We want a window cleaning robot for the web shop, for people with big or upstairs panes who won't lean out with a squeegee. They put it on the glass with one hand, from one side only, on single or double glazing, and it wipes a framed pane by itself with damp or dry cloths. Plan on 50,000 a year. It should stay within 330 x 170 mm on the glass, 105 mm high and 1.3 kg, so it suits small panes and a small parcel.

It runs on 24 V and takes 72 W at work, from our standard 24 V, 4 A adapter. That has a 5.5 x 2.1 mm plug with an M8 x 0.75 lock ring. The lead is 5 m long, and there's a 5 mm safety rope; count on 0.2 kg of the two hanging from the robot. If the mains fail it has to stop, warn people and stay on the glass for 20 minutes. If the pane is too slippery it must stop and say so. It takes our infrared remote, and it must be possible to steer it and see its state from either side of the glass.

It ships singly by parcel, so it has to survive a 1 m drop in its carton. Most returns in this trade are for dirty cloths people can't change and for dead units. So cloths come off for washing without tools, and our returns desk must be able to open it with hand tools and swap the main units inside. We do final assembly ourselves. Our regular suppliers cover sheet metal, die casting, plastics and rubber moulding, turned and milled parts, gears, powder metal, springs, extrusions, sewing, foam and film cutting, circuit boards, motors and packs.

**Design reasoning**

**What the glass has to carry**

I budget 1.04 kg, but my sum of the pieces comes nearer 1.14 kg, so I calculate with that. With 0.2 kg of lead and rope, 1.34 kg x 9.81 = 13.1 N hangs on friction alone. The hard cases are climbing with one pad moving, and holding on a battery. I take 0.4 as the working friction of cloth on glass.

**Staying on and moving**

1. **Suction.** Magnets need a second half on the far side and weaken with double glazing. Suction works from one side.

2. **Two round pads that both wipe and walk.** One pad stands still while its drive swings the body round it; the other spins and wipes. Then they change roles. The alternative is a body on tracks. Inside 170 mm, two 25 mm tracks leave 120 mm for cloth, and they run on wet glass and mark it. With discs, only washable cloth touches the pane.

3. **Pad size and spacing.** The axes are 148 mm apart and the pads' firm edge is at R73.8, which leaves 0.4 mm between them. The loose nap, 2 mm longer, bridges that. The pads stand 3.8 mm outside the 140 x 288 mm housing, so cloth meets the window frame first.

4. **One central fan for both pads.** A fan over each pad would compete with the drive for room, and the battery would have to feed two. One fan draws through both cloths, through ports in the base, into a chamber between the drives. The 70 mm impeller at 21,600 rpm has a rim speed of 79 m/s. Half of density x speed squared (1.2 x 79² = 7,500 Pa) gives about 3,800 Pa.

5. **Grip set by measurement.** Suction acts out to about R67: 3,800 Pa x 0.0141 m² = 54 N a pad. The spinning pad's motor current shows the friction, and the controller sets the vacuum for 20 N of grip a pad. At 0.4 that takes 3,550 Pa. Below a friction of 20 / 54 = 0.37 even full vacuum gives less than 20 N, so the robot stops and beeps.

6. **The climb.** Swinging up from level, weight asks 1.14 x 9.81 x 0.074 = 0.83 N m and the lead and rope, hung at worst from the far rope hole 0.209 m away, 0.41. Acceleration and the wiping pad's drag add about 0.44. The spinning pad's friction lifts with about 1.26, which leaves 0.42 N m for the standing pad. That pad can hold 20 N x 0.064 m = 1.28 N m. It also carries about 15.5 of its 20 N. Together that is about 0.84 of its grip. Upright is worse: with no weight to offset the spin, 0.91 N m and 13.4 N come to about 0.98. If the robot went on down to 18 N, at a friction of 0.34, these would be 0.96 and 1.02. The controller starts only when the body is laid near level, which an accelerometer beside the gyroscope tells it.

**Turning a pad in a flat body**

7. **Motors lie flat, with worms.** An upright motor on the gear case, whose top is 46 mm from the glass, would reach 88 mm. It would take the place of the main board and the lamps' recess. Lying beside the gears, the 27.7 mm motor tops out at about 52 mm.

8. **Ratio.** A single-start worm on 36 teeth, then 11 on 41, gives 134:1 and 70 rpm from 9,400. The motor's 18 mN m x 134 x 0.57 = 1.37 N m. The wiping pad and its seal take about the same, so there is no continuous margin. Each drive wipes only half of the time, but whether that keeps its motor cool enough isn't shown yet. Peak is 1.9 N m.

9. **Gear materials.** At 1.35 N m the last stage passes 1.35 / 0.0205 = 66 N. The small pinion is sintered steel, moulded into an acetal worm wheel. The 41-tooth gear is nylon and the worm brass. A 683 bearing on the worm's free end takes its thrust, so the motor takes none.

10. **No brake.** The worm's 7.7° lead is steeper than its greased friction angle of about 5°, so I don't count on it to lock. At rest both pads stand, and the body is pinned at two axes.

11. **Output.** An 8 mm stainless shaft runs in two sealed 688 bearings and drives an acetal disc through a steel hub. A nitrile lip seals the base to the turning disc.

**When the mains fail**

12. The drives stop, a buzzer sounds, and a 14.8 V, 650 mAh pack keeps the fan and controller running. At 2,000 Pa both pads hold 2 x 2,000 x 0.0141 x 0.4 = 23 N against 13.1 N. At an estimated 19 W, 20 minutes take 6.3 of 9.6 Wh.

**Hands, cloths and parcels**

13. **Grip.** Two scoops leave a waist of about 60 mm in the raised top. Ribbed inserts line them and also let exhaust air out.

14. **Cloths.** An elastic hem holds each pad on a ring, and the ring snaps into its disc. It can be fitted blind, since sloped edges turn it into its seat.

15. **Rope.** There is a hole at each end. A groove 6.2 mm wide leads the rope out above the turning pad.

16. **Signals both ways.** Three lamps and an infrared receiver look out of the top. Two lamps and a second receiver look through the pane. The receivers, these two lamps, the buzzer, the gyroscope and the accelerometer are small board parts that aren't drawn.

17. **Drops.** The battery stands in a 12 mm high cradle, and the shell's ribs press 1 mm into a foam cushion on top of it.

**Leads**

No wire crosses a turning joint. Jack and button share one four-pole plug, so their leads can't be swapped, and the fan's plug fits no drive motor's socket. A loop in the leads lets the open shell lie beside the base. A silicone tube joins the chamber to the pressure sensor.

**Making**

- Shell, base, vents, grilles and chamber cover: moulded ABS. Shell and base have 2 mm walls, and openings are placed to need few slides.
- Gear cases, lids, fan housing, impeller and shroud: moulded PA6-GF30 for stiffness. In each case and lid, the shaft's bearing seat and the pin hole are cut in one set-up, because moulded bores would not keep the gear centres.
- Worm wheel: moulded over its pinion, reamed, then hobbed, since slanted teeth would not draw straight from a mould.
- Worm, output shaft and impeller bush: turned. Pinion and disc hub: sintered to shape.
- Output gears: moulded PA6. Drive discs: acetal, moulded round their hubs. Badge: moulded PC.
- Pads: microfibre, shaped and sewn. Pad rings: moulded PP. Seals: pressed NBR. Windows, labels, gaskets and cushion: cut from sheet.
- Bought: motors, the fan's thermal cut-out, bearings, pack, button, jack, pins, O-rings, connectors and 44 screws.

**Assembly and service**

1. Build and grease both gear cases. Screw the chamber cover, then the drives, to the base.
2. Screw the fan motor to its housing, glue the thermal cut-out to its can and press the impeller on, with the shaft's tail on an anvil so that no bearing takes the force. Balance it and screw the unit down.
3. Fit the underside board, battery and main board.
4. Fit out the shell, lay it beside the base, plug in the leads with the battery last, and close it with six screws from below.
5. Cover the four end screws, which open into the vacuum. Fit seals, discs, rings and pads. Stick on the badge and the top window last.

For repair, pull off the rings, undo one screw a disc, peel the four covers and open the shell. The covers are replaced each time.

**Check against the brief**

- Size: met, 300 x 152 x 92 mm over the loose nap and the badge, against 330 x 170 x 105 mm.
- Mass: met by sum at about 1.14 kg, against 1.3 kg; to be weighed.
- 24 V, 72 W: met by sum at 3.0 A. With every current limit reached it is 3.9 A, close to the adapter's 4 A.
- Plug and rope: met in size, with a 5.5 x 2.1 mm, M8 x 0.75 jack and 5.5 mm holes for the 5 mm rope. Whether the shell and base round a hole bear the jerk when the rope catches a falling robot has to be worked out, then tested.
- From one side, on double glazing: met. One-handed placing: the waist is 60 mm wide; to be tested with small hands.
- Wiping a framed pane by itself: a gyroscope reads the swing and the motor current is to show the frame; to be tested with damp cloths and with dry ones.
- Climbing with 0.2 kg hanging: missed for now. From level it takes about 0.84 of the grip, at any friction down to 0.37, where the robot stops. Upright it is 0.98, so the pad may slip there; to be tested on wet, dry and soapy glass. Before release the controller must steer a path that keeps clear of upright. How far clear has to be worked out for swings down too, where spin and drag both act against the weight, and proved both ways at that limit with 0.2 kg hanging from either end; the robot will wipe more slowly and refuse more panes.
- Stop and warning on slippery glass or a mains failure, and 20 minutes' hold: provided for; to be tested, the hold with aged packs too.
- Remote and lamps from both sides: provided; range to be tested.
- Cloths without tools: met; the pull that frees a ring, about 30 N at its edge, is to be tested.
- Repair with hand tools: met. The fan is swapped as a balanced unit with its housing, since the motor's screws lie behind the pressed-on impeller.
- 1 m carton drop: to be tested.
- 50,000 a year: the pieces suit the regular suppliers' trades; the number of mould cavities and the time for final assembly are still to be worked out.

Two more weak spots stay open. Round pads leave the pane's corners unwiped, about 31 mm along the diagonal; I have to ask the buyer whether that will do. And the drives have no continuous torque margin: before release their motors' heat must be worked out and measured over long wiping, and stronger motors chosen if they get too hot.

A hazard I don't accept is a jammed fan that only the controller cuts off: if that fails, the motor can overheat in its plastic body. So a thermal cut-out, glued to the can beside the windings, breaks the fan's red lead. Before release it has to be proved by jamming a fan with its transistor shorted; the trip temperature has to be found by test, since a false trip ends the suction.

The model that follows doesn't have the path clear of upright yet: it starts upright and swings to both sides of it.

design.py (build123d, millimetres) builds the pieces and their assembly, and ends with product, the parts list, where each made piece names the folder of its shop programs. Its other words: bodies: what moves as one, the first standing still; joins: how the copies of a body hold; joints: a tree, each at 0 in the pose drawn; couples: gears, screws, belts and cables; cables: drawn only; order: each copy with the way it comes from, and how far; show: about six seconds of the product at work; stands: false if it is held, hung or bolted down; mounted: what a wall, door or bench holds; in_place: wound, tied or threaded where it sits; yearly: how many are made in a year; spec: the ratings, loads, sizes and flows of such a product; drives: what moves each axis; tools: tool points with their payload. Part 1 of 3:

FILE: design.py
"""Twin-disc window cleaning robot, 24 V, 72 W.

Sizes are in the robot's own frame: x across, y along the body toward the lamps, z away from the glass.
UPRIGHT stands it on the window. One fan sucks through both pads; each pad has a worm drive of its own.
"""

import functools
import math

from build123d import *
from build123d.topology import SkipClean


# ---- Body
DISC_Y = 74                                     # disc axes, each side of the fan
BODY_R, WALL = 70, 2
BASE_Z, SEAM_Z, DECK_Z, CROWN_Z = 20, 31, 66, 92
FLOOR_Z = BASE_Z + WALL
DRAFT, RIB_T, ROOT_BLEND = 0.6, 1.2, 0.6
SHUT_OFF_LEAN = 4                               # where a mould's halves shut on each other

# ---- Shell
FLANK = [(BODY_R, SEAM_Z), (69.3, 41), (66.5, 43), (61, 60), (45, 72)]      # band, step, leaning wall, bevel
FLANK_BLEND = 1.5
CROWN_R_ALONG, CROWN_R_ACROSS = 335, 100
SCOOP_X, SCOOP_R, SCOOP_LEAN, SCOOP_BLEND = 34, 250, 15, 5
RECESS_Y, RECESS_Z, RECESS_W, RECESS_SLOPE = 62.5, 73, 36, 6
RECESS_FLARE, RECESS_LEAN, RECESS_CORNER, RECESS_BLEND = 17, 15, 3, 1.5
BADGE_D, BADGE_Z, BADGE_EDGE, BADGE_H, DISH_D = 32.5, 89.4, 1.6, 2.8, 41
SPRUE_HOLE = 5                                  # under the badge, where the sprue stood
ROPE_Y, ROPE_D = 135, 5.5
NOTCH_W, NOTCH_Y, NOTCH_Z, NOTCH_LEAN = 10.5, 131.5, 40, 2.5
SIEVE_D, SIEVE_CENTRE_Y, SIEVE_SPAN = 2, 68, 66
SIEVE_ROWS = [(52, 15), (47.8, 14)]             # radius, holes
INLAY = 0.5                                     # depth of the seats for windows, button and jack
WINDOW_Y, WINDOW_T, WINDOW_CORNER = (64.5, 101, 106.5), 1, 2                # inner edge, corners, apex
WINDOW_W = (30, 50)
LAMP_Y, LAMP_PITCH, LAMP_HOLE = 90.5, 11.3, 3.6
EYE_AT, EYE_SIZE = (-3, 80), (8, 6)             # opening for the infrared receiver, under the window
LABEL_Y, LABEL_SIZE, LABEL_T = -68.8, (35, 11.5), 0.2
BUTTON_Y, BUTTON_D, BEZEL_D, BUTTON_L, BUTTON_STROKE = -84.7, 16, 18, 18, 2      # M16 x 1 panel button
JACK_Y, JACK_D, JACK_L, CAP_D = -102.4, 8, 10, 12.4                              # 5.5 x 2.1 socket, M8 x 0.75
OVAL_W, NUT_T, PANEL_T = 19.6, 2, 2
JACK_TOP, CAP_ROOF, CAP_TOP = NUT_T + 2.2, NUT_T + 2.7, NUT_T + 3.2
VENT_L, VENT_END_Z, VENT_TOP_Z, INSERT_T, INSERT_GAP = 93.5, 75.5, 82, 1.8, 0.15
VENT_RIBS, VENT_RIB_PITCH, VENT_RIB_FAN, VENT_RIB_Z = 5, 7.5, 5, (69.5, 77)
VENT_SLIT_L, VENT_SLIT_W = 56, 1.3
VENT_LINE_Z, VENT_LINE = 67.7, 0.5              # the groove along a vent's foot
VENT_TABS, VENT_TAB_Z = [(42.5, -28), (42.5, 28)], 59
SHELF_X, SHELF_Y, SHELF_Z = 21, 22, 74.5                                    # a vent's shelf and the ribs that back it
GRILLE_W, GRILLE_H, GRILLE_SLOTS, GRILLE_PITCH = 30.5, 7.5, 12, 2.3
GRILLE_TAB, GRILLE_TAB_Z, TAB_T, TAB_W = (0, 68), 65.3, 1.5, 8
GRILLE_STOP = (9, 58.4)                                                     # ribs behind a grille's top bar

# ---- Screws for plastics: diameter, length, pilot, clearance, boss
BIG, BIG_L, BIG_PILOT, BIG_CLEAR, BIG_BOSS = 2.9, 9.5, 2.3, 3.2, 6
SMALL, SMALL_L, SMALL_PILOT, SMALL_CLEAR, SMALL_BOSS = 2.2, 6.5, 1.7, 2.5, 4.6

# ---- Base
LIP_H, LIP_T = 2.5, 1.1
SIDE_WELLS, END_WELLS = [(55.5, 0), (-55.5, 0)], [(x, y) for x in (33, -33) for y in (106, -106)]      # end wells
WELLS, WELL_D, WELL_Z, WELL_COVER_D = SIDE_WELLS + END_WELLS, 6.8, 49.5, 11
CHAMBER_R, CHAMBER_Z, GASKET_T, GASKET_FREE = 42, 27, 1, 1.5
PORT_R, PORT_BARS = 49, (-9, 9)
GROOVE_R, GROOVE_H = (53, 55.6), 1.4                                        # seat of the rotary seal
ROPE_WAY_W, ROPE_WAY_Z, ROPE_BEND = 6.2, 26, 1.5                            # the rope's groove in the underside
PANE_X, PANE_SIZE, PANE_T = -62, (10, 44), 0.5
PANE_EYE_Y, PANE_LAMPS_Y = -9, (9, 16.5)
RATING_SIZE = (80, 22)
BATTERY_AT, BATTERY_SIZE, CRADLE_H = (45, -63), (24, 56, 30), 12
CUSHION_SIZE, CUSHION_T, CUSHION_FREE = (20, 44), 2, 3

# ---- Discs
PAD_R, PAD_T, HEM_R, PAD_STRETCH = 73.8, 5, 61, 1.5                         # without the loose nap, which stands 2 further
POCKET_R = PAD_R - PAD_T
RING_R, RING_TOP, RING_RIBS, TOOTH_R = POCKET_R + PAD_STRETCH, 11.5, 24, 44
INNER_RIM_R, ELASTIC_D, ELASTIC_R = 64, 2, 61.7
COLLAR_R, COLLAR_T, COLLAR_Z, LAND_Z, LAND_R = 49.9, 1.7, (13.6, 18.2), 16.5, 60
SPOKES, SPOKE_T, SPOKE_POINT, HUB_D, HUB_Z = 6, 1.8, 0.7, 17, 8
ARM_T = 3                                                                   # a spoke from the hub to the ring's collar
INSERT_D, LOBE_D = 11.4, 2.2                                                # the disc's steel hub
CATCH_W, CATCH_T, CATCH_SLIT, BARB, BARB_ANGLE = 7, 1.3, 1.2, 0.7, 55
LIP_R, LIP_PRESS = 59.3, 0.5

# ---- Disc drive, in its own frame about the disc axis: 36:1 worm and 41:11 spur stage, 134:1
DRIVE_TURN = 8
SPUR_M, GEAR_TEETH, PINION_TEETH, SHIFT, BACKLASH = 1, 41, 11, 0.35, 0.08
WORM_M, WHEEL_TEETH, WORM_D = 0.8, 36, 6                                    # normal module
HELIX = math.degrees(math.asin(WORM_M / WORM_D))                            # the worm's lead angle, and the slant of the wheel's teeth
WHEEL_M = WORM_M / math.cos(math.radians(HELIX))
WHEEL_D, WORM_LEAD, WORM_TIP, WORM_ROOT = WHEEL_M * WHEEL_TEETH, math.pi * WHEEL_M, WORM_D + 2 * WORM_M, WORM_D - 2.5 * WORM_M
WORM_GAP = WORM_LEAD / 2 + 0.06 - 2.5 * WORM_M * math.tan(math.radians(20))  # width of the thread's floor
WORM_CENTRE, WORM_THREAD, WORM_NECK, WORM_L = 15, (10.8, 21), 3.8, 35.5     # along the worm, from the face of its hub
WORM_HUB_L, WORM_HUB_D, WORM_BORE, WORM_GRIP, WORM_DRILL = 7.8, 6, 2.28, 6.5, 2.1      # 0.02 tight on the motor's shaft
TIP_BORE, TIP_D, TIP_W, TIP_JOURNAL, TIP_SEAT_D = 3, 7, 3, 3.005, 7.02      # 683-ZZ on the worm's free end
TIP_LEDGE_D, TIP_WALL, FORK_T = 5.6, 1.4, 2.4
E_CLIP_GROOVE, E_CLIP_D, E_CLIP_T = 1.9, 4.5, 0.5                           # DIN 6799
CLUSTER_X = SPUR_M * (GEAR_TEETH + PINION_TEETH) / 2
GEAR_Z, PINION_Z, WHEEL_Z = (26.4, 34.2), (26.4, 38), (35.2, 40.2)
CLUSTER_FOOT, CLUSTER_TOP, CLUSTER_HUB_D, SLEEVE_D, GATE_ROOM = 26.1, 40.5, 17, 5.6, 0.7
WORM_X, WORM_Z = CLUSTER_X + (WHEEL_D + WORM_D) / 2, sum(WHEEL_Z) / 2
PIN_D, PIN_L, PIN_Z = 3, 22, 22.3
PIN_PRESS, PIN_SLIP, CLUSTER_BORE = 2.97, 3.02, 3.05                        # reamed in case, lid and cluster gear
BEARING_BORE, BEARING_D, BEARING_W, BEARING_Z = 8, 16, 5, (21, 37.5)        # 688-2RS
JOURNAL_D, CASE_SEAT_D, LID_SEAT_D, END_FLOAT = 8.005, 15.96, 16.01, 0.05   # journals k5; the case's bearing is pressed in, the lid's slips in
SHAFT_Z, SHAFT_TOP, SHAFT_COLLAR = 9.5, BEARING_Z[1] + BEARING_W, 10
HUB_FLATS, HUB_FLATS_TOP, HUB_SCREW = 5.5, 17, (3, 8)
GEAR_HEX, GEAR_PRESS = 8.7, 0.08
CASE_Z, CASE_TOP, CASE_WALL, CASE_R, LID_T = 23.2, 44, 1.8, 21.8, 2.2
BAY_X, BAY_Y = (10, 54.5), (-16, 16)
WORM_SHOULDER = WORM_CENTRE + BAY_Y[1]
COLUMNS = [(-19, 19), (-19, -19), (22, -20.7), (59.2, 0)]
COLUMN_D, CUP_D, POST_Z, DRIVE_SCREW_L = 7.4, 9.6, 33.5, 19
SPIGOT_D, SPIGOT_Z, CORD, CORD_GAP = 20, 19.5, 2, 1.6
MOTOR_Y, MOTOR_D, MOTOR_L, MOTOR_BOSS, MOTOR_SHAFT, MOTOR_HOLES = -18, 27.7, 38, 10, 2.3, 16      # 385 size
MOTOR_LUGS, MOTOR_SCREW, DRIVER_GAP = [(-6, -9), (6, -9)], (2.5, 5), 6

# ---- Fan
COVER_Z, COVER_R, INLET_D = CHAMBER_Z + GASKET_T, 44.7, 24
COVER_TOP, EAR_T = COVER_Z + WALL, 3
COVER_SCREW_R, COVER_SCREW_TURN = 48.3, 62
TAP_R, TAP_TURN, TAP_TOP = 38.2, 45, 38
IMPELLER_R, BLADES, BLADE_Z, BLADE_T, PLATE_T, EYE_R = 35, 9, (34, 39.4), 1.2, 1.3, 13.7
BLADE_WRAP, BLADE_SEAT, BLADE_BLEND, BUSH_D, BUSH_BORE, BUSH_Z = 50, 0.4, 0.7, 5.5, 3.15, (BLADE_Z[0] - 1.5, BLADE_Z[1] + PLATE_T)
SHROUD_T, WELD_BITE, WELD_SINK, BALANCE_RIM = 1.5, 0.3, 0.4, (2, 0.7)
FAN_SEAL_D, FAN_SEAL_T = (31.4, 42), 2
HOUSING_Z, HOUSING_R, FAN_SCREW_R, FAN_POST_Z, VANES = (41.5, 44), 41.5, 40.5, 42.3, 8
POST_PLAY, POST_SLOT, FAN_SCREW_CLEAR = 0.15, 0.6, 3.4                      # the housing's sockets: play across, and further room along the radius
FAN_D, FAN_L, FAN_BOSS, FAN_SHAFT, FAN_HOLES = 35.8, 38, 13, 3.17, 25       # the face of the 540 size
FAN_LUGS, FAN_SCREW = [(-5, -13), (5, -13)], (3, 6)
CUTOUT_SIZE, CUTOUT_Z, CUTOUT_TURN = (7.6, 3.6, 20), 50.5, 14               # thermal cut-out, along the fan motor's can
CLIP_XS, CLIP_SLOT, CLIP_Z = [-31 + 3 * k for k in range(4)], 1.7, (52.5, 57)
LUG_L, TAIL_L = 3.5, 1                                                      # a motor's solder lugs, and its shaft beyond the rear boss

# ---- Boards
BOARD_T = 1.6
MAIN_Z, MAIN_OUTLINE = 50, [(-56, 47), (34, 47), (34, 93), (23, 104), (12, 104), (8.5, 100.5), (-44, 100.5), (-56, 88.5)]
MAIN_HOLES = [(-44, 64), (-42, 92), (18, 100.3), (16, 50.7)]
LAMP_BOARD_Z, LAMP_BOARD_OUTLINE = 60, [(-21, 72.5), (21, 72.5), (21, 96.5), (-21, 96.5)]
LAMP_BOARD_HOLES = [(-16.5, 78), (17.5, 93)]
PANE_BOARD_Z, PANE_BOARD_OUTLINE = 27.5, [(-65.8, -19.5), (-46, -19.5), (-46, 18), (-48, 21), (-65.8, 21)]
PANE_BOARD_HOLES, PANE_BOARD_BORE = [(-52, -14.5), (-49.6, 9.4)], 11.8
PLUGS = {                                       # poles, pitch, back, mouth, height, width; VH bears 10 A, XH 3 A
    "VH2": (2, 3.96, 2, 13.4, 8.5, 7.9), "VH4": (4, 3.96, 2, 13.4, 8.5, 15.8),
    "XH2": (2, 2.5, 2.3, 9.2, 6.1, 7.4), "XH3": (3, 2.5, 2.3, 9.2, 6.1, 9.9), "PH6": (6, 2, 1.35, 6.25, 4.8, 13.9),
}
SOCKETS = {                                     # kind, middle of the pin row, board's top, turn; the mouth faces -y
    "supply": ("VH4", -23.5, 56, MAIN_Z + BOARD_T, 0),                     # jack and button share it, so that their leads can't be swapped
    "fan": ("VH2", -10, 56, MAIN_Z + BOARD_T, 0), "lower motor": ("XH2", -37, 56, MAIN_Z + BOARD_T, 0),
    "upper motor": ("XH2", 25, 69, MAIN_Z + BOARD_T, 90), "battery": ("XH3", 1, 56, MAIN_Z + BOARD_T, 0),
    "to pane board": ("PH6", -48.8, 53, MAIN_Z + BOARD_T, 0), "to lamp board": ("PH6", 28, 82, MAIN_Z + BOARD_T, 90),
    "pane board": ("PH6", -53.5, 14.6, PANE_BOARD_Z + BOARD_T, 180), "lamp board": ("PH6", 14.8, 80.2, LAMP_BOARD_Z + BOARD_T, 90),
}
PLUG_OUT, SENSOR_AT, SENSOR_SIZE = 2.5, (27, 54), (7, 11, 5.5)
NIPPLES, NIPPLE_D, NIPPLE_TOP = [(-0.9, -3.1), (0.7, 3.1)], 3.1, 10.5         # the two upright nipples of the XGZP6897D

ON_FLOOR = (Align.CENTER, Align.CENTER, Align.MIN)


def tan(angle):
    return math.tan(math.radians(angle))


def sin(angle):
    return math.sin(math.radians(angle))


def cos(angle):
    return math.cos(math.radians(angle))


def polar(radius, angle):
    return radius * cos(angle), radius * sin(angle)


def floor_z(y):
    """Height of a recess's sloping floor."""
    return RECESS_Z - (abs(y) - RECESS_Y) * tan(RECESS_SLOPE)


def on_recess(y, lift=0):
    return Pos(0, y, floor_z(y)) * Rot(-math.copysign(RECESS_SLOPE, y), 0, 0) * Pos(0, 0, lift)


ENDS = [Rot(0, 0, 180), Rot(0, 0, 0)]           # lower end, upper end
DISCS = [end * Pos(0, DISC_Y) for end in ENDS]
DRIVES = [disc * Rot(0, 0, DRIVE_TURN) for disc in DISCS]
MOTOR_SEAT = Pos(WORM_X, MOTOR_Y, WORM_Z) * Rot(-90, 0, 0)
WORM_SEAT = Pos(WORM_X, -WORM_CENTRE, WORM_Z) * Rot(-90, 0, 0)
FLIP = Rot(180, 0, 0)
FAN_SEAT = Pos(0, 0, HOUSING_Z[1]) * FLIP
CUTOUT_SEAT = Pos(0, 0, CUTOUT_Z) * Rot(0, 0, CUTOUT_TURN)
TIP_SEAT = WORM_SEAT * Pos(0, 0, WORM_SHOULDER)
BUTTON_SEAT, JACK_SEAT = on_recess(BUTTON_Y, -INLAY), on_recess(JACK_Y, -INLAY)
COVER_SCREWS = [polar(COVER_SCREW_R, COVER_SCREW_TURN + 90 * k) for k in range(4)]
FAN_SCREWS = [polar(FAN_SCREW_R, 90 * k) for k in range(4)]
TAP_AT = polar(TAP_R, TAP_TURN)
SENSOR_SEAT = Pos(*SENSOR_AT, MAIN_Z + BOARD_T)
LAMPS = [(k * LAMP_PITCH, LAMP_Y) for k in (-1, 0, 1)]
UPRIGHT = Pos(0, 0, DISC_Y + PAD_R) * Rot(90, 0, 0)


# ---- Features that many pieces share

def half_section(points, blends=()):
    """A section in r, z; blends: (radius, corners)."""
    with BuildSketch(Plane.XZ) as section:
        Polygon(*points, align=None)
        for radius, corners in blends:
            fillet([v for v in section.vertices() if any(math.dist((v.X, v.Y), p) < 1e-6 for p in corners)], radius)
    return section.sketch


def turned(points, blends=()):
    with BuildPart() as part:
        revolve(half_section(points, blends), Axis.Z)
    return part.part


def oval(points, blends=()):
    """A section run round the body: half a turn about each disc axis, straight between them."""
    section = half_section(points, blends)
    with BuildPart() as part:
        for way in (1, -1):
            side = section.rotate(Axis.Z, 90 - 90 * way)
            extrude(side, DISC_Y, both=True)
            revolve(side.moved(Pos(0, way * DISC_Y)), Axis((0, way * DISC_Y, 0), (0, 0, 1)), 180)
    return part.part


def peg(d, root, tip, draft=DRAFT):
    """A boss or a core pin: d across at its tip, wider toward its root."""
    return turned([(0, root), (d / 2 + abs(tip - root) * tan(draft), root), (d / 2, tip), (0, tip)])


def boss(d, floor, tip):
    """A post that stands on a floor, blended at its root."""
    root = d / 2 + (tip - floor) * tan(DRAFT)
    toe = root + ROOT_BLEND + 0.1
    return turned([(0, floor - 0.5), (toe, floor - 0.5), (toe, floor), (root, floor), (d / 2, tip), (0, tip)], [(ROOT_BLEND, [(root, floor)])])


def band(inner, outer, root, tip):
    """A round wall, drafted on both faces."""
    lean = abs(tip - root) * tan(DRAFT)
    return turned([(inner - lean, root), (outer + lean, root), (outer, tip), (inner, tip)])


def round_wall(inner, outer, floor, tip):
    """A round wall that stands on a floor, blended at both its roots."""
    lean, toe = (tip - floor) * tan(DRAFT), ROOT_BLEND + 0.1
    near, far = inner - lean, outer + lean
    return turned([(near - toe, floor - 0.5), (far + toe, floor - 0.5), (far + toe, floor), (far, floor), (outer, tip), (inner, tip), (near, floor), (near - toe, floor)],
                  [(ROOT_BLEND, [(near, floor), (far, floor)])])


def block(xs, ys, root, tip, draft=DRAFT):
    """A drafted block between xs and ys at its tip."""
    lean = abs(tip - root) * tan(draft)
    with BuildPart() as part:
        with BuildSketch():
            Rectangle(abs(xs[1] - xs[0]) + 2 * lean, abs(ys[1] - ys[0]) + 2 * lean)
        extrude(amount=abs(tip - root), taper=draft)
    return part.part.moved(Pos(sum(xs) / 2, sum(ys) / 2, root) * Rot(180 * (tip < root), 0, 0))


def rib(a, b, root, tip, thickness=RIB_T):
    heading = math.degrees(math.atan2(b[1] - a[1], b[0] - a[0]))
    return block((0, math.dist(a, b)), (-thickness / 2, thickness / 2), root, tip).moved(Pos(*a) * Rot(0, 0, heading))


def slab(outline, low, high):
    with BuildPart() as part:
        extrude(outline.moved(Pos(0, 0, low)), high - low, dir=(0, 0, 1))
    return part.part


def pilot(d, mouth, end):
    """The hole for a thread-forming screw, with its lead-in."""
    way, lean = math.copysign(1, end - mouth), abs(end - mouth) * tan(DRAFT)
    return turned([(0, mouth), (d / 2 + 0.3, mouth), (d / 2 + 0.3 * lean, mouth + 0.4 * way), (d / 2 - 0.7 * lean, end), (0, end)])


def flatted(d, across):
    with BuildSketch() as section:
        Circle(d / 2)
        Rectangle(2 * d, across, mode=Mode.INTERSECT)
    return section.sketch


def inset(points, depth):
    """An open polyline moved inward by depth."""
    normals = [Vector(a[1] - b[1], b[0] - a[0]).normalized() for a, b in zip(points, points[1:])]
    pairs = zip(normals[:1] + normals, normals + normals[-1:])
    return [tuple(Vector(p) + (m + n) * (depth / (1 + m.dot(n))))[:2] for p, (m, n) in zip(points, pairs)]


# ---- Shell and trim

def scoop(depth=0):
    """The cone that hollows one side of the grip."""
    low, high = DECK_Z - 25, CROWN_Z + 5
    radius = [SCOOP_R + (z - DECK_Z) * tan(SCOOP_LEAN) + depth / cos(SCOOP_LEAN) for z in (low, high)]
    return turned([(0, low), (radius[0], low), (radius[1], high), (0, high)]).moved(Pos(SCOOP_X + SCOOP_R, 0))


@functools.cache
def recess(depth=0):
    """The walls of the fan-shaped recess at one end."""
    length = 90
    with BuildPart() as pocket:
        for z in (DECK_Z - 25, CROWN_Z + 5):
            grow = (z - RECESS_Z) * tan(RECESS_LEAN) + depth / cos(RECESS_LEAN)
            near = RECESS_W / 2 + grow * tan(45 - RECESS_FLARE / 2)
            far = near + (length + grow) * tan(RECESS_FLARE)
            with BuildSketch(Plane.XY.offset(z)):
                Polygon((-near, RECESS_Y - grow), (near, RECESS_Y - grow), (far, RECESS_Y + length), (-far, RECESS_Y + length), align=None)
        loft(ruled=True)
        fillet([e for e in pocket.edges() if e.center().Y < RECESS_Y + 10 and abs(e.tangent_at().Z) > 0.8], RECESS_CORNER + depth)
    return pocket.part


def notch(depth=0):
    """The flute above a rope hole."""
    with BuildPart() as flute:
        with BuildSketch(Plane.XY.offset(NOTCH_Z - depth)):
            with Locations((0, NOTCH_Y - depth + 15)):
                SlotOverall(30, NOTCH_W + 2 * depth, rotation=90)
        extrude(amount=DECK_Z - NOTCH_Z + 5, taper=-NOTCH_LEAN)
    return flute.part


def dish(depth=0):
    """The hollow in which the badge lies."""
    floor = BADGE_Z - depth
    return turned([(0, floor), (BADGE_D / 2 + 0.3 + depth / 3, floor), (DISH_D / 2 + depth / 3, floor + 3), (0, floor + 3)])


@functools.cache
def skin(depth=0):
    """The shell's outer body, or the body that lies depth under its surface."""
    low, top = DECK_Z - 8, CROWN_Z + 5
    with BuildPart() as crown:
        with BuildSketch(Plane.XZ):
            with Locations((0, CROWN_Z - CROWN_R_ACROSS)):
                Circle(CROWN_R_ACROSS - depth)
            with Locations((0, low - 10)):
                Rectangle(3 * BODY_R, CROWN_Z, align=(Align.CENTER, Align.MIN), mode=Mode.INTERSECT)
        revolve(axis=Axis((0, 0, CROWN_Z - CROWN_R_ALONG), (1, 0, 0)))
        with Locations((0, 0, low)):
            Box(3 * BODY_R, 6 * BODY_R, CROWN_Z, align=ON_FLOOR, mode=Mode.INTERSECT)
        with Locations(*ENDS):
            add(scoop(depth), mode=Mode.SUBTRACT)
        fillet([e for e in crown.edges() if e.center().Z > DECK_Z and abs(e.center().X) > 10], SCOOP_BLEND - depth)
    with BuildPart() as floors:
        with BuildSketch(Plane.YZ):
            reach, drop = DISC_Y + BODY_R + 15, depth / cos(RECESS_SLOPE)
            Polygon((-reach, low), (reach, low), *[(y, floor_z(y) - drop) for y in (reach, 0, -reach)], align=None)
        extrude(amount=BODY_R, both=True)
        add(crown.part, mode=Mode.INTERSECT)
    flank = inset(FLANK, depth)
    foot = (flank[0][0], SEAM_Z - depth)
    with BuildPart() as body:
        add(crown.part)
        with Locations(*ENDS):
            add(recess(depth), mode=Mode.SUBTRACT)
        fillet([e for e in body.edges(Select.NEW) if e.center().Z > low + 4 - depth], RECESS_BLEND - depth / 4)
        add(floors.part)
        Box(3 * BODY_R, 6 * BODY_R, DECK_Z - depth, align=ON_FLOOR)
        add(oval([(0, foot[1]), foot, *flank[1:], (flank[-1][0], top), (0, top)], [(FLANK_BLEND, flank[1:4])]), mode=Mode.INTERSECT)
        with Locations(*ENDS):
            add(notch(depth), mode=Mode.SUBTRACT)
        # inside, the flutes are blended into the flank, and the deck into the bevel
        if depth == WALL:
            fillet([e for e in body.edges(Select.NEW) if e.center().Z > NOTCH_Z - WALL + 0.1], WALL / 2)
            fillet([e for e in body.edges().filter_by(Axis.Y) if math.isclose(e.center().Z, DECK_Z - WALL)], WALL)
    return body.part


def vent_outline(gap, foot):
    """A side vent's arched outline, seen from the side."""
    half, end = VENT_L / 2 - gap, VENT_END_Z - gap
    with BuildSketch(Plane.YZ) as outline:
        with BuildLine():
            Polyline((-half, end), (-half - 0.2, foot), (half + 0.2, foot), (half, end))
            ThreePointArc((half, end), (0, VENT_TOP_Z - gap), (-half, end))
        make_face()
        fillet(outline.vertices().group_by(Axis.Y)[-1], 2 - gap)
    return outline.sketch


def grille_outline(gap, foot):
    half = GRILLE_W / 2 - gap
    with BuildSketch(Plane.XZ) as outline:
        with BuildLine():
            top = RECESS_Z + GRILLE_H - gap
            Polyline((-half, top - 1), (-half - 0.15, foot), (half + 0.15, foot), (half, top - 1))
            ThreePointArc((half, top - 1), (0, top), (-half, top - 1))
        make_face()
    return outline.sketch


@functools.cache
def openings():
    """The openings for one side vent and one cross slot; they are open from below."""
    with BuildPart() as side:
        extrude(vent_outline(0, DECK_Z - 4).moved(Pos(SCOOP_X - 10, 0)), 20, dir=(1, 0, 0))
        add(scoop(), mode=Mode.SUBTRACT)
    with BuildPart() as cross:
        extrude(grille_outline(0, RECESS_Z - 4).moved(Pos(0, RECESS_Y - 6)), 10, dir=(0, 1, 0))
        add(recess(), mode=Mode.SUBTRACT)
    return [side.part, cross.part]


def window_outline(gap=0):
    near, corner, apex = (y - LAMP_Y for y in WINDOW_Y)
    narrow, wide = (w / 2 for w in WINDOW_W)
    with BuildSketch() as outline:
        with BuildLine():
            Polyline((-wide, corner), (-narrow, near), (narrow, near), (wide, corner))
            ThreePointArc((wide, corner), (0, apex), (-wide, corner))
        make_face()
        fillet(outline.vertices(), WINDOW_CORNER)
        if gap:
            offset(amount=gap)
    return outline.sketch


def make_shell(blank=False):
    """blank: as moulded, before the sprue is cut out of the badge's dish."""
    roof = CROWN_Z + 5
    with BuildPart() as room:
        add(skin(WALL))
        # bosses and ribs under the roof
        with Locations(*WELLS):
            add(peg(BIG_BOSS, roof, WELL_Z), mode=Mode.SUBTRACT)
        with Locations(*ENDS):
            add(rib(SIDE_WELLS[0], (BODY_R, 0), DECK_Z, WELL_Z + 1), mode=Mode.SUBTRACT)
        with Locations(*ENDS), Locations(*VENT_TABS):
            add(peg(SMALL_BOSS, DECK_Z, VENT_TAB_Z), mode=Mode.SUBTRACT)
        with Locations(*ENDS), Locations(GRILLE_TAB):
            add(peg(SMALL_BOSS, RECESS_Z, GRILLE_TAB_Z), mode=Mode.SUBTRACT)
        with Locations(*LAMP_BOARD_HOLES):
            add(peg(SMALL_BOSS, RECESS_Z, LAMP_BOARD_Z + BOARD_T), mode=Mode.SUBTRACT)
        for y in (BATTERY_AT[1] - 12, BATTERY_AT[1] + 12):
            add(rib((BATTERY_AT[0] - 9, y), (BATTERY_AT[0] + 9, y), roof, FLOOR_Z + BATTERY_SIZE[2] + CUSHION_T, 1), mode=Mode.SUBTRACT)
        with Locations(*ENDS):
            for side in (1, -1):
                add(rib((SHELF_X - 11.5, side * SHELF_Y), (SHELF_X - 0.2, side * SHELF_Y), roof, SHELF_Z - 2), mode=Mode.SUBTRACT)
                add(rib((side * GRILLE_STOP[0], GRILLE_STOP[1] - 6), (side * GRILLE_STOP[0], GRILLE_STOP[1]), roof, RECESS_Z + 4), mode=Mode.SUBTRACT)
        with BuildSketch(on_recess((BUTTON_Y + JACK_Y) / 2, -INLAY - PANEL_T)):
            SlotCenterToCenter(BUTTON_Y - JACK_Y, OVAL_W + 4.4, rotation=90)
        extrude(amount=PANEL_T, mode=Mode.SUBTRACT)
        with SkipClean():
            add(dish(WALL), mode=Mode.SUBTRACT, clean=False)
    with BuildPart() as shell:
        add(skin())
        with Locations(*ENDS):
            add(openings(), mode=Mode.SUBTRACT)
        # seats of the indicator window, and of button and jack
        with BuildSketch(on_recess(LAMP_Y, -INLAY)):
            add(window_outline(INSERT_GAP))
        with BuildSketch(on_recess((BUTTON_Y + JACK_Y) / 2, -INLAY)):
            SlotCenterToCenter(BUTTON_Y - JACK_Y, OVAL_W, rotation=90)
        extrude(amount=INLAY + 0.3, mode=Mode.SUBTRACT)
        # perforations and through holes
        with BuildSketch(Plane.XY.offset(DECK_Z - 4)):
            for radius, count in SIEVE_ROWS:
                with Locations(*ENDS), Locations((0, SIEVE_CENTRE_Y)):
                    with PolarLocations(radius, count, 90 - SIEVE_SPAN / 2, SIEVE_SPAN, endpoint=True):
                        Circle(SIEVE_D / 2)
            with Locations(*LAMPS):
                Circle(LAMP_HOLE / 2 + 0.3)
            with Locations(EYE_AT):
                RectangleRounded(*EYE_SIZE, 1.5)
            for seat, d in ((BUTTON_SEAT, BUTTON_D), (JACK_SEAT, JACK_D)):
                with Locations((0, (seat * Pos(0, 0, -PANEL_T / 2)).position.Y)):
                    Circle(d / 2 + 0.2)
        extrude(amount=12, mode=Mode.SUBTRACT)
        with Locations(*ENDS), Locations((0, ROPE_Y)):
            add(peg(ROPE_D, NOTCH_Z + 1, SEAM_Z), mode=Mode.SUBTRACT)
        # pilots of the screws
        with Locations(*SIDE_WELLS):
            add(pilot(BIG_PILOT, WELL_Z, DECK_Z - 5), mode=Mode.SUBTRACT)
        with Locations(*END_WELLS):
            add(pilot(BIG_PILOT, WELL_Z, DECK_Z - 1), mode=Mode.SUBTRACT)
        with Locations(*ENDS), Locations(*VENT_TABS):
            add(pilot(SMALL_PILOT, VENT_TAB_Z, VENT_TAB_Z + 5.6), mode=Mode.SUBTRACT)
        with Locations(*ENDS), Locations(GRILLE_TAB):
            add(pilot(SMALL_PILOT, GRILLE_TAB_Z, GRILLE_TAB_Z + 5.6), mode=Mode.SUBTRACT)
        with Locations(*LAMP_BOARD_HOLES):
            add(pilot(SMALL_PILOT, LAMP_BOARD_Z + BOARD_T, LAMP_BOARD_Z + BOARD_T + 5.6), mode=Mode.SUBTRACT)
        if not blank:
            with Locations((0, 0, BADGE_Z)):
                Cylinder(SPRUE_HOLE / 2, 4 * WALL, mode=Mode.SUBTRACT)
        with SkipClean():
            add(dish(), mode=Mode.SUBTRACT, clean=False)
            add(room.part, mode=Mode.SUBTRACT, clean=False)
    return shell.part


def tab(length):
    """A screw tab that points along +x from its insert; the screw stands at the origin."""
    with BuildPart() as lug:
        with BuildSketch(Plane.XY.offset(-2 * TAB_T)):
            Polygon((-length, -TAB_W / 2), (3, -TAB_W / 2 + 0.6), (3, TAB_W / 2 - 0.6), (-length, TAB_W / 2), align=None)
            Circle(SMALL_CLEAR / 2, mode=Mode.SUBTRACT)
        extrude(amount=3 * TAB_T)
        with BuildSketch(Plane.XZ):
            Polygon(*[(x, -TAB_T / 2 + way * (TAB_T / 2 - x * tan(DRAFT))) for x, way in ((-length, -1), (4, -1), (4, 1), (-length, 1))], align=None)
        extrude(amount=TAB_W, both=True, mode=Mode.INTERSECT)
    return lug.part


def make_side_vent():
    with BuildPart() as grips:
        with BuildSketch(Plane.YZ.offset(SCOOP_X - 10)):
            for k in range(-(VENT_RIBS // 2), VENT_RIBS // 2 + 1):
                with Locations(Pos(k * VENT_RIB_PITCH, sum(VENT_RIB_Z) / 2) * Rot(0, 0, 90 - k * VENT_RIB_FAN)):
                    SlotOverall(VENT_RIB_Z[1] - VENT_RIB_Z[0], 2)
        extrude(amount=20)
        add(scoop(1), mode=Mode.INTERSECT)
        add(scoop(-0.8), mode=Mode.SUBTRACT)
    # the shelf takes the hand's grip to the shell's ribs
    with BuildPart() as shelf:
        with Locations(Pos(0, 0, SHELF_Z) * Rot(0, 90, 0)):
            add(block((-0.55, 0.55), (-SHELF_Y - 3, SHELF_Y + 3), SCOOP_X, SHELF_X))
        add(scoop(1), mode=Mode.SUBTRACT)
    with BuildPart() as line:
        with BuildSketch(Plane.XZ):
            Polygon(*[(x, VENT_LINE_Z + way * (VENT_LINE / 2 + (x - SCOOP_X) * tan(DRAFT))) for x, way in
                      ((SCOOP_X - 5, -1), (SCOOP_X + 10, -1), (SCOOP_X + 10, 1), (SCOOP_X - 5, 1))], align=None)
        extrude(amount=VENT_L, both=True)
        add(scoop(INSERT_GAP + VENT_LINE), mode=Mode.INTERSECT)
    with BuildPart() as vent:
        extrude(vent_outline(INSERT_GAP, VENT_TAB_Z - TAB_T - 0.3).moved(Pos(SCOOP_X - 10, 0)), 20, dir=(1, 0, 0))
        add(scoop(INSERT_GAP), mode=Mode.SUBTRACT)
        for x, y in VENT_TABS:
            with Locations((x, y, VENT_TAB_Z)):
                add(tab(x - SCOOP_X))
        add(scoop(INSERT_GAP + INSERT_T), mode=Mode.INTERSECT)
        add([grips.part, shelf.part])
        add(line.part, mode=Mode.SUBTRACT)
        # the exhaust slit under the top edge
        with BuildSketch(Plane.YZ.offset(SCOOP_X - 10)):
            with BuildLine():
                crest, half = VENT_TOP_Z - 2.2, VENT_SLIT_L / 2
                droop = (VENT_TOP_Z - VENT_END_Z) * (VENT_SLIT_L / VENT_L) ** 2
                path = ThreePointArc((-half, crest - droop), (0, crest), (half, crest - droop))
            SlotArc(path, VENT_SLIT_W)
        extrude(amount=20, mode=Mode.SUBTRACT)
    return vent.part


def make_grille():
    with BuildPart() as grille:
        extrude(grille_outline(INSERT_GAP, GRILLE_TAB_Z - TAB_T - 0.3).moved(Pos(0, RECESS_Y - 6)), 10, dir=(0, 1, 0))
        add(recess(INSERT_GAP), mode=Mode.SUBTRACT)
        with Locations(Pos(*GRILLE_TAB, GRILLE_TAB_Z) * Rot(0, 0, 90)):
            add(tab(GRILLE_TAB[1] - RECESS_Y))
        add(recess(INSERT_GAP + INSERT_T), mode=Mode.INTERSECT)
        with BuildSketch(Plane.XZ.offset(-RECESS_Y - 4)):
            with Locations((0, RECESS_Z + GRILLE_H / 2 - 0.8)), GridLocations(GRILLE_PITCH, 0, GRILLE_SLOTS, 1):
                SlotOverall(GRILLE_H - 2.8, GRILLE_PITCH / 2, rotation=90)
        extrude(amount=10, mode=Mode.SUBTRACT)
    return grille.part


def make_badge():
    with BuildPart() as badge:
        with BuildSketch(Plane.XZ):
            with BuildLine():
                shoulder = (BADGE_D / 2 - 0.8, BADGE_EDGE)
                Polyline((0, BADGE_H), (0, 0), (BADGE_D / 2, 0), (BADGE_D / 2 - 0.1, BADGE_EDGE - 0.5), shoulder)
                TangentArc((0, BADGE_H), shoulder, tangent=(1, 0))
            make_face()
        revolve(axis=Axis.Z)
    return badge.part


def make_lamp_window():
    with BuildPart() as window:
        with BuildSketch():
            add(window_outline())
            with GridLocations(LAMP_PITCH, 0, len(LAMPS), 1):
                Circle(LAMP_HOLE / 2, mode=Mode.SUBTRACT)
        extrude(amount=WINDOW_T)
    return window.part


def pane_outline(gap=0):
    with BuildSketch() as outline:
        RectangleRounded(PANE_SIZE[0] + 2 * gap, PANE_SIZE[1] + 2 * gap, 1 + gap)
        with Locations((SIDE_WELLS[1][0] - PANE_X, 0)):
            Circle(WELL_D / 2 + 1.2 - gap, mode=Mode.SUBTRACT)
    return outline.sketch


def make_pane_window():
    with BuildPart() as window:
        extrude(pane_outline(), PANE_T)
    return window.part


def sticker(size, thickness):
    with BuildPart() as film:
        with BuildSketch():
            RectangleRounded(*size, 1.5)
        extrude(amount=thickness)
    return film.part


def make_warning_label():
    return sticker(LABEL_SIZE, LABEL_T)


def make_rating_label():
    return sticker(RATING_SIZE, LABEL_T)


def make_screw_cover():
    """Shuts a screw well that opens inside a rotary seal"""
    with BuildPart() as film:
        Cylinder(WELL_COVER_D / 2, LABEL_T, align=ON_FLOOR)
    return film.part


# ---- Base, chamber and fan

def port():
    """The lens where a disc's suction circle and the chamber overlap."""
    with BuildSketch() as lens:
        Circle(CHAMBER_R - WALL - 0.8)
        with Locations((0, DISC_Y)):
            Circle(PORT_R, mode=Mode.INTERSECT)
        fillet(lens.vertices().group_by(Axis.X)[0] + lens.vertices().group_by(Axis.X)[-1], 2)
        with Locations(*[(x, 0) for x in PORT_BARS]):
            Rectangle(WALL, 2 * DISC_Y, mode=Mode.SUBTRACT)
    return lens.sketch


def rope_way():
    """Leads a 5 mm rope from its hole out through the rim, 4.5 above the turning pad; both edges that it bends over are rounded"""
    hole, rim, top = ROPE_Y + ROPE_D / 2, DISC_Y + BODY_R, ROPE_WAY_Z + ROPE_BEND
    with BuildPart() as groove:
        with BuildSketch(Plane.YZ):
            with Locations((ROPE_Y - ROPE_WAY_W, BASE_Z - 1)):
                Rectangle(4 * ROPE_WAY_W, top - BASE_Z + 1, align=Align.MIN)
            with Locations((hole, ROPE_WAY_Z)):
                RectangleRounded(rim - hole, 4 * ROPE_BEND, ROPE_BEND, align=Align.MIN, mode=Mode.SUBTRACT)
        extrude(amount=ROPE_WAY_W, both=True)
        with BuildSketch(Plane.XY.offset(top + 1)):
            with Locations((0, rim)):
                SlotCenterToCenter(2 * (rim - ROPE_Y), ROPE_WAY_W, rotation=90)
        extrude(amount=BASE_Z - top - 3, taper=-DRAFT, mode=Mode.INTERSECT)
    return groove.part


def cradle():
    """The walls round the battery, blended into the floor on both sides"""
    half_x, half_y, root, top = BATTERY_SIZE[0] / 2 + 0.3, BATTERY_SIZE[1] / 2 + 0.3, FLOOR_Z - 0.5, FLOOR_Z + CRADLE_H
    with BuildPart() as walls:
        add(block((-half_x - 3, half_x + 3), (-half_y - 3, half_y + 3), root, FLOOR_Z))
        add(block((-half_x - 1.4, half_x + 1.4), (-half_y - 1.4, half_y + 1.4), root, top))
        fillet(walls.edges(Select.NEW).filter_by_position(Axis.Z, FLOOR_Z - 0.01, FLOOR_Z + 0.01), ROOT_BLEND)
        add(block((-half_x, half_x), (-half_y, half_y), top, FLOOR_Z), mode=Mode.SUBTRACT)
        fillet(walls.edges(Select.LAST).group_by(Axis.Z)[0], ROOT_BLEND)
    return walls.part

def make_base():
    foot, lip = BODY_R - 0.6, BODY_R - WALL - 0.3
    inside = lip - LIP_T
    rim = [(0, BASE_Z), (foot, BASE_Z), (BODY_R, SEAM_Z), (lip + 0.1, SEAM_Z), (lip - 0.1, SEAM_Z + LIP_H), (inside, SEAM_Z + LIP_H), (inside - 0.15, FLOOR_Z), (0, FLOOR_Z)]
    root, rib_top = FLOOR_Z - 0.5, FLOOR_Z + 5
    with BuildPart() as base:
        add(oval(rim, [(1.5, [rim[1]]), (1, [rim[6]])]))
        # everything on the floor
        add(round_wall(CHAMBER_R - WALL, CHAMBER_R, FLOOR_Z, CHAMBER_Z))
        with Locations(*COVER_SCREWS):
            add(boss(BIG_BOSS, FLOOR_Z, COVER_Z))
        with Locations(*WELLS):
            add(boss(WELL_D + 3, FLOOR_Z, WELL_Z))
        with Locations(*MAIN_HOLES):
            add(boss(BIG_BOSS + 0.5, FLOOR_Z, MAIN_Z))
        with Locations(*DRIVES), Locations(*COLUMNS):
            add(boss(BIG_BOSS, FLOOR_Z, POST_Z))
            add(pilot(BIG_PILOT, POST_Z, FLOOR_Z), mode=Mode.SUBTRACT)
        with Locations(*PANE_BOARD_HOLES):
            add(boss(SMALL_BOSS, FLOOR_Z, PANE_BOARD_Z))
        with Locations(*ENDS):
            with Locations((0, ROPE_Y)):
                add(peg(ROPE_D + 3.4, root, NOTCH_Z - WALL))
            add(rib((0, DISC_Y + CASE_R + 4), (0, ROPE_Y), root, rib_top))
            add(rib((0, ROPE_Y), (0, DISC_Y + inside + 0.3), root, SEAM_Z + LIP_H - 0.2))
            add(rib((0, ROPE_Y - ROPE_WAY_W / 2 - 1.6), (0, DISC_Y + inside + 0.3), root, ROPE_WAY_Z + ROPE_BEND + 1.6, ROPE_WAY_W + 3.4))
        for x, y in END_WELLS:
            reach = (inside + 0.5) / math.hypot(x, abs(y) - DISC_Y)
            add(rib((x, y), (x * reach, math.copysign(DISC_Y + (abs(y) - DISC_Y) * reach, y)), root, rib_top))
        for x, y in SIDE_WELLS:
            add(rib((math.copysign(CHAMBER_R - 1, x), y), (math.copysign(inside + 0.5, x), y), root, FLOOR_Z + 2.5))
        with Locations(BATTERY_AT):
            add(cradle())
        with Locations(*DISCS):
            add(peg(SPIGOT_D + 2 * CORD + 4, root, CASE_Z - 0.4))
            add(peg(SPIGOT_D + 2 * CORD + 1.4, CASE_Z, CASE_Z - CORD_GAP), mode=Mode.SUBTRACT)
            add(band(GROOVE_R[0] - RIB_T, GROOVE_R[0], BASE_Z + 0.5, BASE_Z - GROOVE_H))
            add(band(GROOVE_R[1], GROOVE_R[1] + RIB_T, BASE_Z + 0.5, BASE_Z - GROOVE_H))
        # air ports, and holes for the drives and the lamps
        with BuildSketch(Plane.XY.offset(BASE_Z)):
            with Locations(*ENDS):
                add(port())
            with Locations(*DISCS):
                Circle(SPIGOT_D / 2 + 0.1)
            with Locations((PANE_X, PANE_EYE_Y)):
                Circle(3)
            with Locations(*[(PANE_X, y) for y in PANE_LAMPS_Y]):
                Circle(LAMP_HOLE / 2)
        extrude(amount=WALL, mode=Mode.SUBTRACT)
        with Locations((PANE_X, 0)):
            add(slab(pane_outline(INSERT_GAP), BASE_Z - 1, BASE_Z + INLAY), mode=Mode.SUBTRACT)
        with Locations(*WELLS):
            add(peg(WELL_D, BASE_Z, WELL_Z - WALL), mode=Mode.SUBTRACT)
            add(peg(BIG_CLEAR, WELL_Z - WALL, WELL_Z), mode=Mode.SUBTRACT)
        with Locations(*ENDS), Locations((0, ROPE_Y)):
            add(peg(ROPE_D, BASE_Z, NOTCH_Z), mode=Mode.SUBTRACT)
        with Locations(*ENDS):
            add(rope_way(), mode=Mode.SUBTRACT)
        with Locations(*MAIN_HOLES):
            add(peg(3.4, BASE_Z, MAIN_Z - 7.5), mode=Mode.SUBTRACT)
            add(pilot(SMALL_PILOT, MAIN_Z, MAIN_Z - 6), mode=Mode.SUBTRACT)
        with Locations(*PANE_BOARD_HOLES):
            add(pilot(SMALL_PILOT, PANE_BOARD_Z, FLOOR_Z - 0.4), mode=Mode.SUBTRACT)
        with Locations(*COVER_SCREWS):
            add(pilot(BIG_PILOT, COVER_Z, BASE_Z + 1), mode=Mode.SUBTRACT)
    return base.part


def washer(inner, outer, thickness):
    with BuildPart() as ring:
        with BuildSketch():
            Circle(outer / 2)
            Circle(inner / 2, mode=Mode.SUBTRACT)
        extrude(amount=thickness)
    return ring.part


def make_chamber_gasket():
    """Cut from 1.5 foam, and drawn at that thickness; the cover squeezes it to 1."""
    return washer(2 * CHAMBER_R - 5.4, 2 * CHAMBER_R + 1.8, GASKET_FREE)


def make_fan_seal():
    """Throttles the air that runs back to the eye; the shroud's lip turns 0.7 clear of it."""
    return washer(*FAN_SEAL_D, FAN_SEAL_T)


def make_battery_cushion():
    """Cut from 3 foam; the shell's ribs press 1 into it."""
    return sticker(CUSHION_SIZE, CUSHION_FREE)


def make_chamber_cover():
    inlet, skirt, mouth = INLET_D / 2, COVER_R - 1.5, COVER_TOP + 2.6
    section = [(inlet, mouth), (inlet + 0.1, COVER_Z), (skirt - 0.05, COVER_Z), (skirt, COVER_Z - 2.5), (COVER_R - 0.05, COVER_Z - 2.5),
               (COVER_R, COVER_Z), (COVER_R - 0.05, COVER_TOP), (inlet + 1.3, COVER_TOP), (inlet + 1.2, mouth)]
    with BuildPart() as cover:
        add(turned(section, [(1.8, [section[1]])]))
        # a rim centres the fan seal
        add(band(FAN_SEAL_D[1] / 2 + 0.1, FAN_SEAL_D[1] / 2 + 0.1 + RIB_T, COVER_TOP - 0.5, COVER_TOP + 1.4))
        with PolarLocations(COVER_SCREW_R, len(COVER_SCREWS), COVER_SCREW_TURN):
            add(peg(BIG_BOSS + 1, COVER_Z, COVER_Z + EAR_T))
            add(block((-6, 0), (-3, 3), COVER_Z, COVER_Z + EAR_T))
        with Locations(*FAN_SCREWS):
            add(peg(BIG_BOSS, COVER_Z + 1, FAN_POST_Z))
            add(pilot(BIG_PILOT, FAN_POST_Z, COVER_TOP), mode=Mode.SUBTRACT)
        with Locations(*COVER_SCREWS):
            add(peg(BIG_CLEAR, COVER_Z, COVER_Z + EAR_T), mode=Mode.SUBTRACT)
        # nipple for the pressure tube
        with Locations(TAP_AT):
            add(peg(3, COVER_Z + 1, TAP_TOP, 1.5))
            add(peg(1.3, COVER_Z, TAP_TOP), mode=Mode.SUBTRACT)
    return cover.part


def make_fan_housing():
    low, high = HOUSING_Z
    with BuildPart() as housing:
        add(peg(2 * HOUSING_R, low, high))
        # the cover's posts stand in radial slots, which centre the impeller on the inlet however the two mouldings shrink
        with Locations(*FAN_SCREWS):
            add(peg(BIG_BOSS + POST_SLOT + 2.8, low, high))
        with BuildSketch(Plane.XY.offset(low)):
            with PolarLocations(FAN_SCREW_R, len(FAN_SCREWS)):
                SlotCenterToCenter(POST_SLOT, BIG_BOSS + POST_PLAY)
        extrude(amount=FAN_POST_Z - low, mode=Mode.SUBTRACT)
        # guide vanes slow the air that leaves the impeller
        with PolarLocations(0, VANES, 180 / VANES):
            add(rib(polar(IMPELLER_R + 2, -10), polar(HOUSING_R - 1.2, 12), low + 1, COVER_TOP + 0.4, 1.3))
        # motor socket, its ribs, and the comb that grips the leads of jack and button
        add(band(FAN_D / 2 + 0.2, FAN_D / 2 + 1.7, high - 1, high + 5))
        with PolarLocations(0, 4, 22.5):
            add(rib((FAN_D / 2 + 1, 0), (HOUSING_R - 3, 0), high - 1, high + 3, 1.4))
        add(rib((CLIP_XS[0] - 2, 0), (-FAN_D / 2 - 1, 0), high - 1, CLIP_Z[1], 1.6))
        with Locations(*[(x, 0) for x in CLIP_XS]):
            add(block((-CLIP_SLOT / 2, CLIP_SLOT / 2), (-2, 2), CLIP_Z[1], CLIP_Z[0]), mode=Mode.SUBTRACT)
        with BuildSketch(Plane.XY.offset(low)):
            Circle(FAN_BOSS / 2 + 0.05)
            with Locations(*FAN_SCREWS):
                Circle(FAN_SCREW_CLEAR / 2)
            with Locations(Rot(0, 0, TAP_TURN) * Pos(TAP_R + 3, 0)):
                SlotCenterToCenter(6, 6)
        extrude(amount=high - low, mode=Mode.SUBTRACT)
        with Locations(Pos(0, 0, low) * FLIP), GridLocations(FAN_HOLES, 0, 2, 1):
            CounterSinkHole(1.7, 3.36, high - low, 90)
    return housing.part


def blades(thickness):
    """Backward-curved blades for a fan that turns counter-clockwise."""
    inner, outer = EYE_R + 0.9, IMPELLER_R - 1.9
    with BuildSketch() as outline:
        with BuildLine():
            path = ThreePointArc(polar(inner, 0), polar((inner + outer) / 2, -0.62 * BLADE_WRAP), polar(outer, -BLADE_WRAP))
        with PolarLocations(0, BLADES):
            SlotArc(path, thickness)
    return outline.sketch


def make_impeller_bush():
    """Knurled outside for the moulding, and 0.02 tight on the motor's shaft, on whose end the press ram stops; the knurl is left plain"""
    (low, high), bore = BUSH_Z, BUSH_BORE / 2
    return turned([(bore, low), (BUSH_D / 2, low), (BUSH_D / 2, high), (bore + 0.3, high), (bore, high - 0.3)])


def make_impeller():
    (low, high), (nose, top), bore = BLADE_Z, BUSH_Z, BUSH_D / 2
    section = [(bore, top), (bore, nose), (bore + 1.8, nose), (bore + 2.4, high), (IMPELLER_R - 0.03, high), (IMPELLER_R, top)]
    with BuildPart() as impeller:
        add(turned(section, [(1, [section[3]])]))
        for face in blades(BLADE_T + 2 * (high - low) * tan(DRAFT)).faces():
            extrude(face.moved(Pos(0, 0, high)), high - low, dir=(0, 0, -1), taper=DRAFT)
        # the blades' roots are blended into the back plate
        plate = impeller.faces().filter_by_position(Axis.Z, high - 0.01, high + 0.01).sort_by(SortBy.AREA)[-1]
        fillet([edge for root in plate.inner_wires() for edge in root.edges() if root.distance_to((0, 0, high)) > EYE_R], BLADE_BLEND)
    return impeller.part


def make_impeller_shroud():
    """The wheel is balanced on its motor to G6.3 by nicking the rim under the shroud's edge; the nicks are left out"""
    top, (rim_w, rim_h) = BLADE_Z[0] + BLADE_SEAT, BALANCE_RIM
    low, lip, rim = top - SHROUD_T, COVER_TOP + 0.7, IMPELLER_R - rim_w
    with BuildPart() as shroud:
        add(turned([(EYE_R - 0.05, top), (EYE_R, lip), (EYE_R + 1.2, lip), (EYE_R + 1.3, low), (rim - rim_h, low), (rim, low - rim_h),
                    (IMPELLER_R - 0.04, low - rim_h), (IMPELLER_R, top)]))
        # shear joint: each blade drops into a lead-in and rests on a step 0.3 too narrow; the weld sinks it 0.4 further. Drawn as laid together
        add(slab(blades(BLADE_T + 0.1), BLADE_Z[0], top), mode=Mode.SUBTRACT)
        add(slab(blades(BLADE_T - WELD_BITE), BLADE_Z[0] - WELD_SINK, BLADE_Z[0]), mode=Mode.SUBTRACT)
    return shroud.part


# ---- Disc drive

def teeth(module, count, shift=0, turn=0):
    """Involute teeth of 20 degrees; one tooth lies at the angle turn."""
    pitch = module * count / 2
    base, tip, root = pitch * cos(20), pitch + module * (1 + shift), pitch - module * (1.25 - shift)
    involute = lambda r: math.degrees(math.sqrt((r / base) ** 2 - 1) - math.acos(base / r))
    half = math.degrees((module * (math.pi / 2 + 2 * shift * tan(20)) - BACKLASH) / (2 * pitch)) + involute(pitch)
    start = max(base, root + 0.2 * module)
    flank = [(r, half - involute(r)) for r in (start, 0.55 * start + 0.45 * tip, tip)]
    with BuildSketch() as outline:
        with BuildLine():
            for k in range(count):
                at, step = turn + 360 * k / count, 360 / count
                ThreePointArc(*[polar(r, at - a) for r, a in flank])
                Line(polar(tip, at - flank[2][1]), polar(tip, at + flank[2][1]))
                ThreePointArc(*[polar(r, at + a) for r, a in flank[::-1]])
                Polyline(polar(start, at + flank[0][1]), polar(root, at + step / 2 - (step / 2 - flank[0][1]) * 0.7),
                         polar(root, at + step / 2 + (step / 2 - flank[0][1]) * 0.7), polar(start, at + step - flank[0][1]))
        make_face()
    return outline.sketch


def make_output_gear():
    """It is pressed down the shaft's hexagon, 0.08 tight, to the shoulder; the upper bearing shuts it in, and clears the gate on its hub."""
    (low, high), top = GEAR_Z, BEARING_Z[1] - GATE_ROOM
    hub, rim, middle = SHAFT_COLLAR / 2 + 2, SPUR_M * GEAR_TEETH / 2 - 3.8, (low + high) / 2
    with BuildPart() as cores:
        add(band(hub, rim, high, middle + 1.1))
        add(band(hub, rim, low, middle - 1.1))
        with PolarLocations(0, 6):
            add(rib((hub - 1, 0), (rim + 1, 0), middle, high, 1.4), mode=Mode.SUBTRACT)
            add(rib((hub - 1, 0), (rim + 1, 0), middle, low, 1.4), mode=Mode.SUBTRACT)
    with BuildPart() as gear:
        add(slab(teeth(SPUR_M, GEAR_TEETH, -SHIFT), low, high))
        add(cores.part, mode=Mode.SUBTRACT)
        add(peg(2 * hub - 0.3, high, top))
        with BuildSketch(Plane.XY.offset(low)):
            RegularPolygon((GEAR_HEX - GEAR_PRESS) / 2, 6, major_radius=False)
        extrude(amount=high - low, mode=Mode.SUBTRACT)
        add(peg(SHAFT_COLLAR + 0.3, top, high), mode=Mode.SUBTRACT)
        chamfer(gear.faces().sort_by(Axis.Z)[0].inner_wires().sort_by_distance((0, 0, low))[0].edges(), 0.3)
    return gear.part


def make_pinion():
    """Sintered steel; the cluster gear shrinks onto the ends of its teeth, which key and centre it."""
    with BuildPart() as pinion:
        with BuildSketch(Plane.XY.offset(PINION_Z[0])):
            add(teeth(SPUR_M, PINION_TEETH, SHIFT))
            Circle(SLEEVE_D / 2, mode=Mode.SUBTRACT)
        extrude(amount=PINION_Z[1] - PINION_Z[0])
    return pinion.part


def make_cluster_gear(stock=0):
    """Moulded over the pinion, and through it as the sleeve that runs on the pin. The worm wheel's teeth slant with the worm's thread, right-handed.
    stock: the moulded blank, with a plain wheel and so much left in the bore."""
    low, high = WHEEL_Z
    twist = math.degrees((high - low) * tan(HELIX) / WHEEL_D)
    with BuildPart() as gear:
        if stock:
            add(peg(WHEEL_D + 2 * WORM_M - 0.08, high, low))
        else:
            loft([teeth(WHEEL_M, WHEEL_TEETH, turn=way * twist).moved(Pos(0, 0, z)) for z, way in ((low, -1), (high, 1))], ruled=True)
        add(band(CLUSTER_HUB_D / 2, WHEEL_D / 2 - 3, low, high - 2.2), mode=Mode.SUBTRACT)
        add(peg(CLUSTER_HUB_D, high, CLUSTER_TOP))
        with Locations((0, 0, CLUSTER_FOOT)):
            Cylinder(SLEEVE_D / 2, low - CLUSTER_FOOT, align=ON_FLOOR)
        add(make_pinion(), mode=Mode.SUBTRACT)
        add(pin_hole(CLUSTER_BORE, stock, CLUSTER_FOOT, CLUSTER_TOP), mode=Mode.SUBTRACT)
    return gear.part


def make_worm():
    """The motor's shaft bottoms in the hub. The free end runs in a ball bearing, held between shoulder and E-clip, which takes the thrust both ways."""
    tip, root, neck, journal, bore = WORM_TIP / 2, WORM_ROOT / 2, WORM_NECK / 2, TIP_JOURNAL / 2, WORM_BORE / 2
    (start, end), clip, drilled = WORM_THREAD, WORM_SHOULDER + TIP_W, WORM_GRIP + 0.6
    reach = tip + 0.2
    spread = WORM_GAP / 2 + (reach - root) * tan(20)
    with BuildPart() as groove:
        with BuildLine():
            path = Helix(WORM_LEAD, WORM_LEAD, WORM_D / 2)
        with BuildSketch(Plane.XZ):
            Polygon((root, -WORM_GAP / 2), (reach, -spread), (reach, spread), (root, WORM_GAP / 2), align=None)
        sweep(path=path, is_frenet=True)
    with BuildPart() as worm:
        add(turned([(0, WORM_HUB_L), (neck, WORM_HUB_L), (neck, start), (tip, start), (tip, end), (neck, end), (neck, WORM_SHOULDER), (journal, WORM_SHOULDER),
                    (journal, clip), (E_CLIP_GROOVE / 2, clip), (E_CLIP_GROOVE / 2, clip + E_CLIP_T + 0.05), (journal, clip + E_CLIP_T + 0.05),
                    (journal, WORM_L - 0.3), (journal - 0.3, WORM_L), (0, WORM_L)]).rotate(Axis.Z, 40))
        for k in range(-2, 4):
            with Locations((0, 0, WORM_CENTRE + (k - 0.5) * WORM_LEAD)):
                add(groove.part, mode=Mode.SUBTRACT)
        add(turned([(0, drilled + WORM_DRILL / 2 / tan(59)), (WORM_DRILL / 2, drilled), (WORM_DRILL / 2, WORM_GRIP), (bore, WORM_GRIP), (bore, 0.3), (bore + 0.3, 0),
                    (WORM_HUB_D / 2, 0), (WORM_HUB_D / 2, WORM_HUB_L), (0, WORM_HUB_L)]))
    return worm.part


def make_output_shaft():
    journal, collar, shoulder = JOURNAL_D / 2, SHAFT_COLLAR / 2, BEARING_Z[0] + BEARING_W
    with BuildPart() as shaft:
        add(turned([(0, SHAFT_Z), (journal - 0.4, SHAFT_Z), (journal, SHAFT_Z + 0.4), (journal, shoulder), (collar, shoulder), (collar, BEARING_Z[1]),
                    (journal, BEARING_Z[1]), (journal, SHAFT_TOP - 0.4), (journal - 0.4, SHAFT_TOP), (0, SHAFT_TOP)]))
        # two flats for the disc's hub, and a hexagon for the gear
        for count, across, low, high in ((2, HUB_FLATS, SHAFT_Z, HUB_FLATS_TOP), (6, GEAR_HEX, GEAR_Z[0], BEARING_Z[1])):
            with Locations((0, 0, low)), PolarLocations(across / 2 + 2, count, 90):
                Box(4, 2 * SHAFT_COLLAR, high - low, align=ON_FLOOR, mode=Mode.SUBTRACT)
        tapped, drilled = SHAFT_Z + HUB_SCREW[1], SHAFT_Z + HUB_SCREW[1] + 2
        add(turned([(0, SHAFT_Z), (1.5, SHAFT_Z), (1.5, tapped), (1.25, tapped), (1.25, drilled), (0, drilled + 1.25 / tan(59))]), mode=Mode.SUBTRACT)
    return shaft.part


def case_body(grow, root, tip):
    """The round gear room and the worm bay, grown by a wall."""
    with BuildPart() as body:
        add(peg(2 * (CASE_R + grow), root, tip))
        add(block((BAY_X[0], BAY_X[1] + grow), (BAY_Y[0] - grow, BAY_Y[1] + grow), root, tip))
    return body.part


def case_room():
    """The inside of the gear case, blended into its floor."""
    with BuildPart() as room:
        add(case_body(0, CASE_TOP, CASE_Z + CASE_WALL))
        fillet(room.edges().group_by(Axis.Z)[0], CASE_WALL / 2)
    return room.part


def tip_seat():
    """The seat and ledge of the worm's bearing, in line with the motor's pilot."""
    seat, ledge, far = TIP_SEAT_D / 2, TIP_LEDGE_D / 2, TIP_W + TIP_WALL + 1
    return turned([(0, -0.2), (seat + 0.6, -0.2), (seat, 0.4), (seat, TIP_W), (ledge, TIP_W), (ledge, far), (0, far)]).moved(TIP_SEAT)
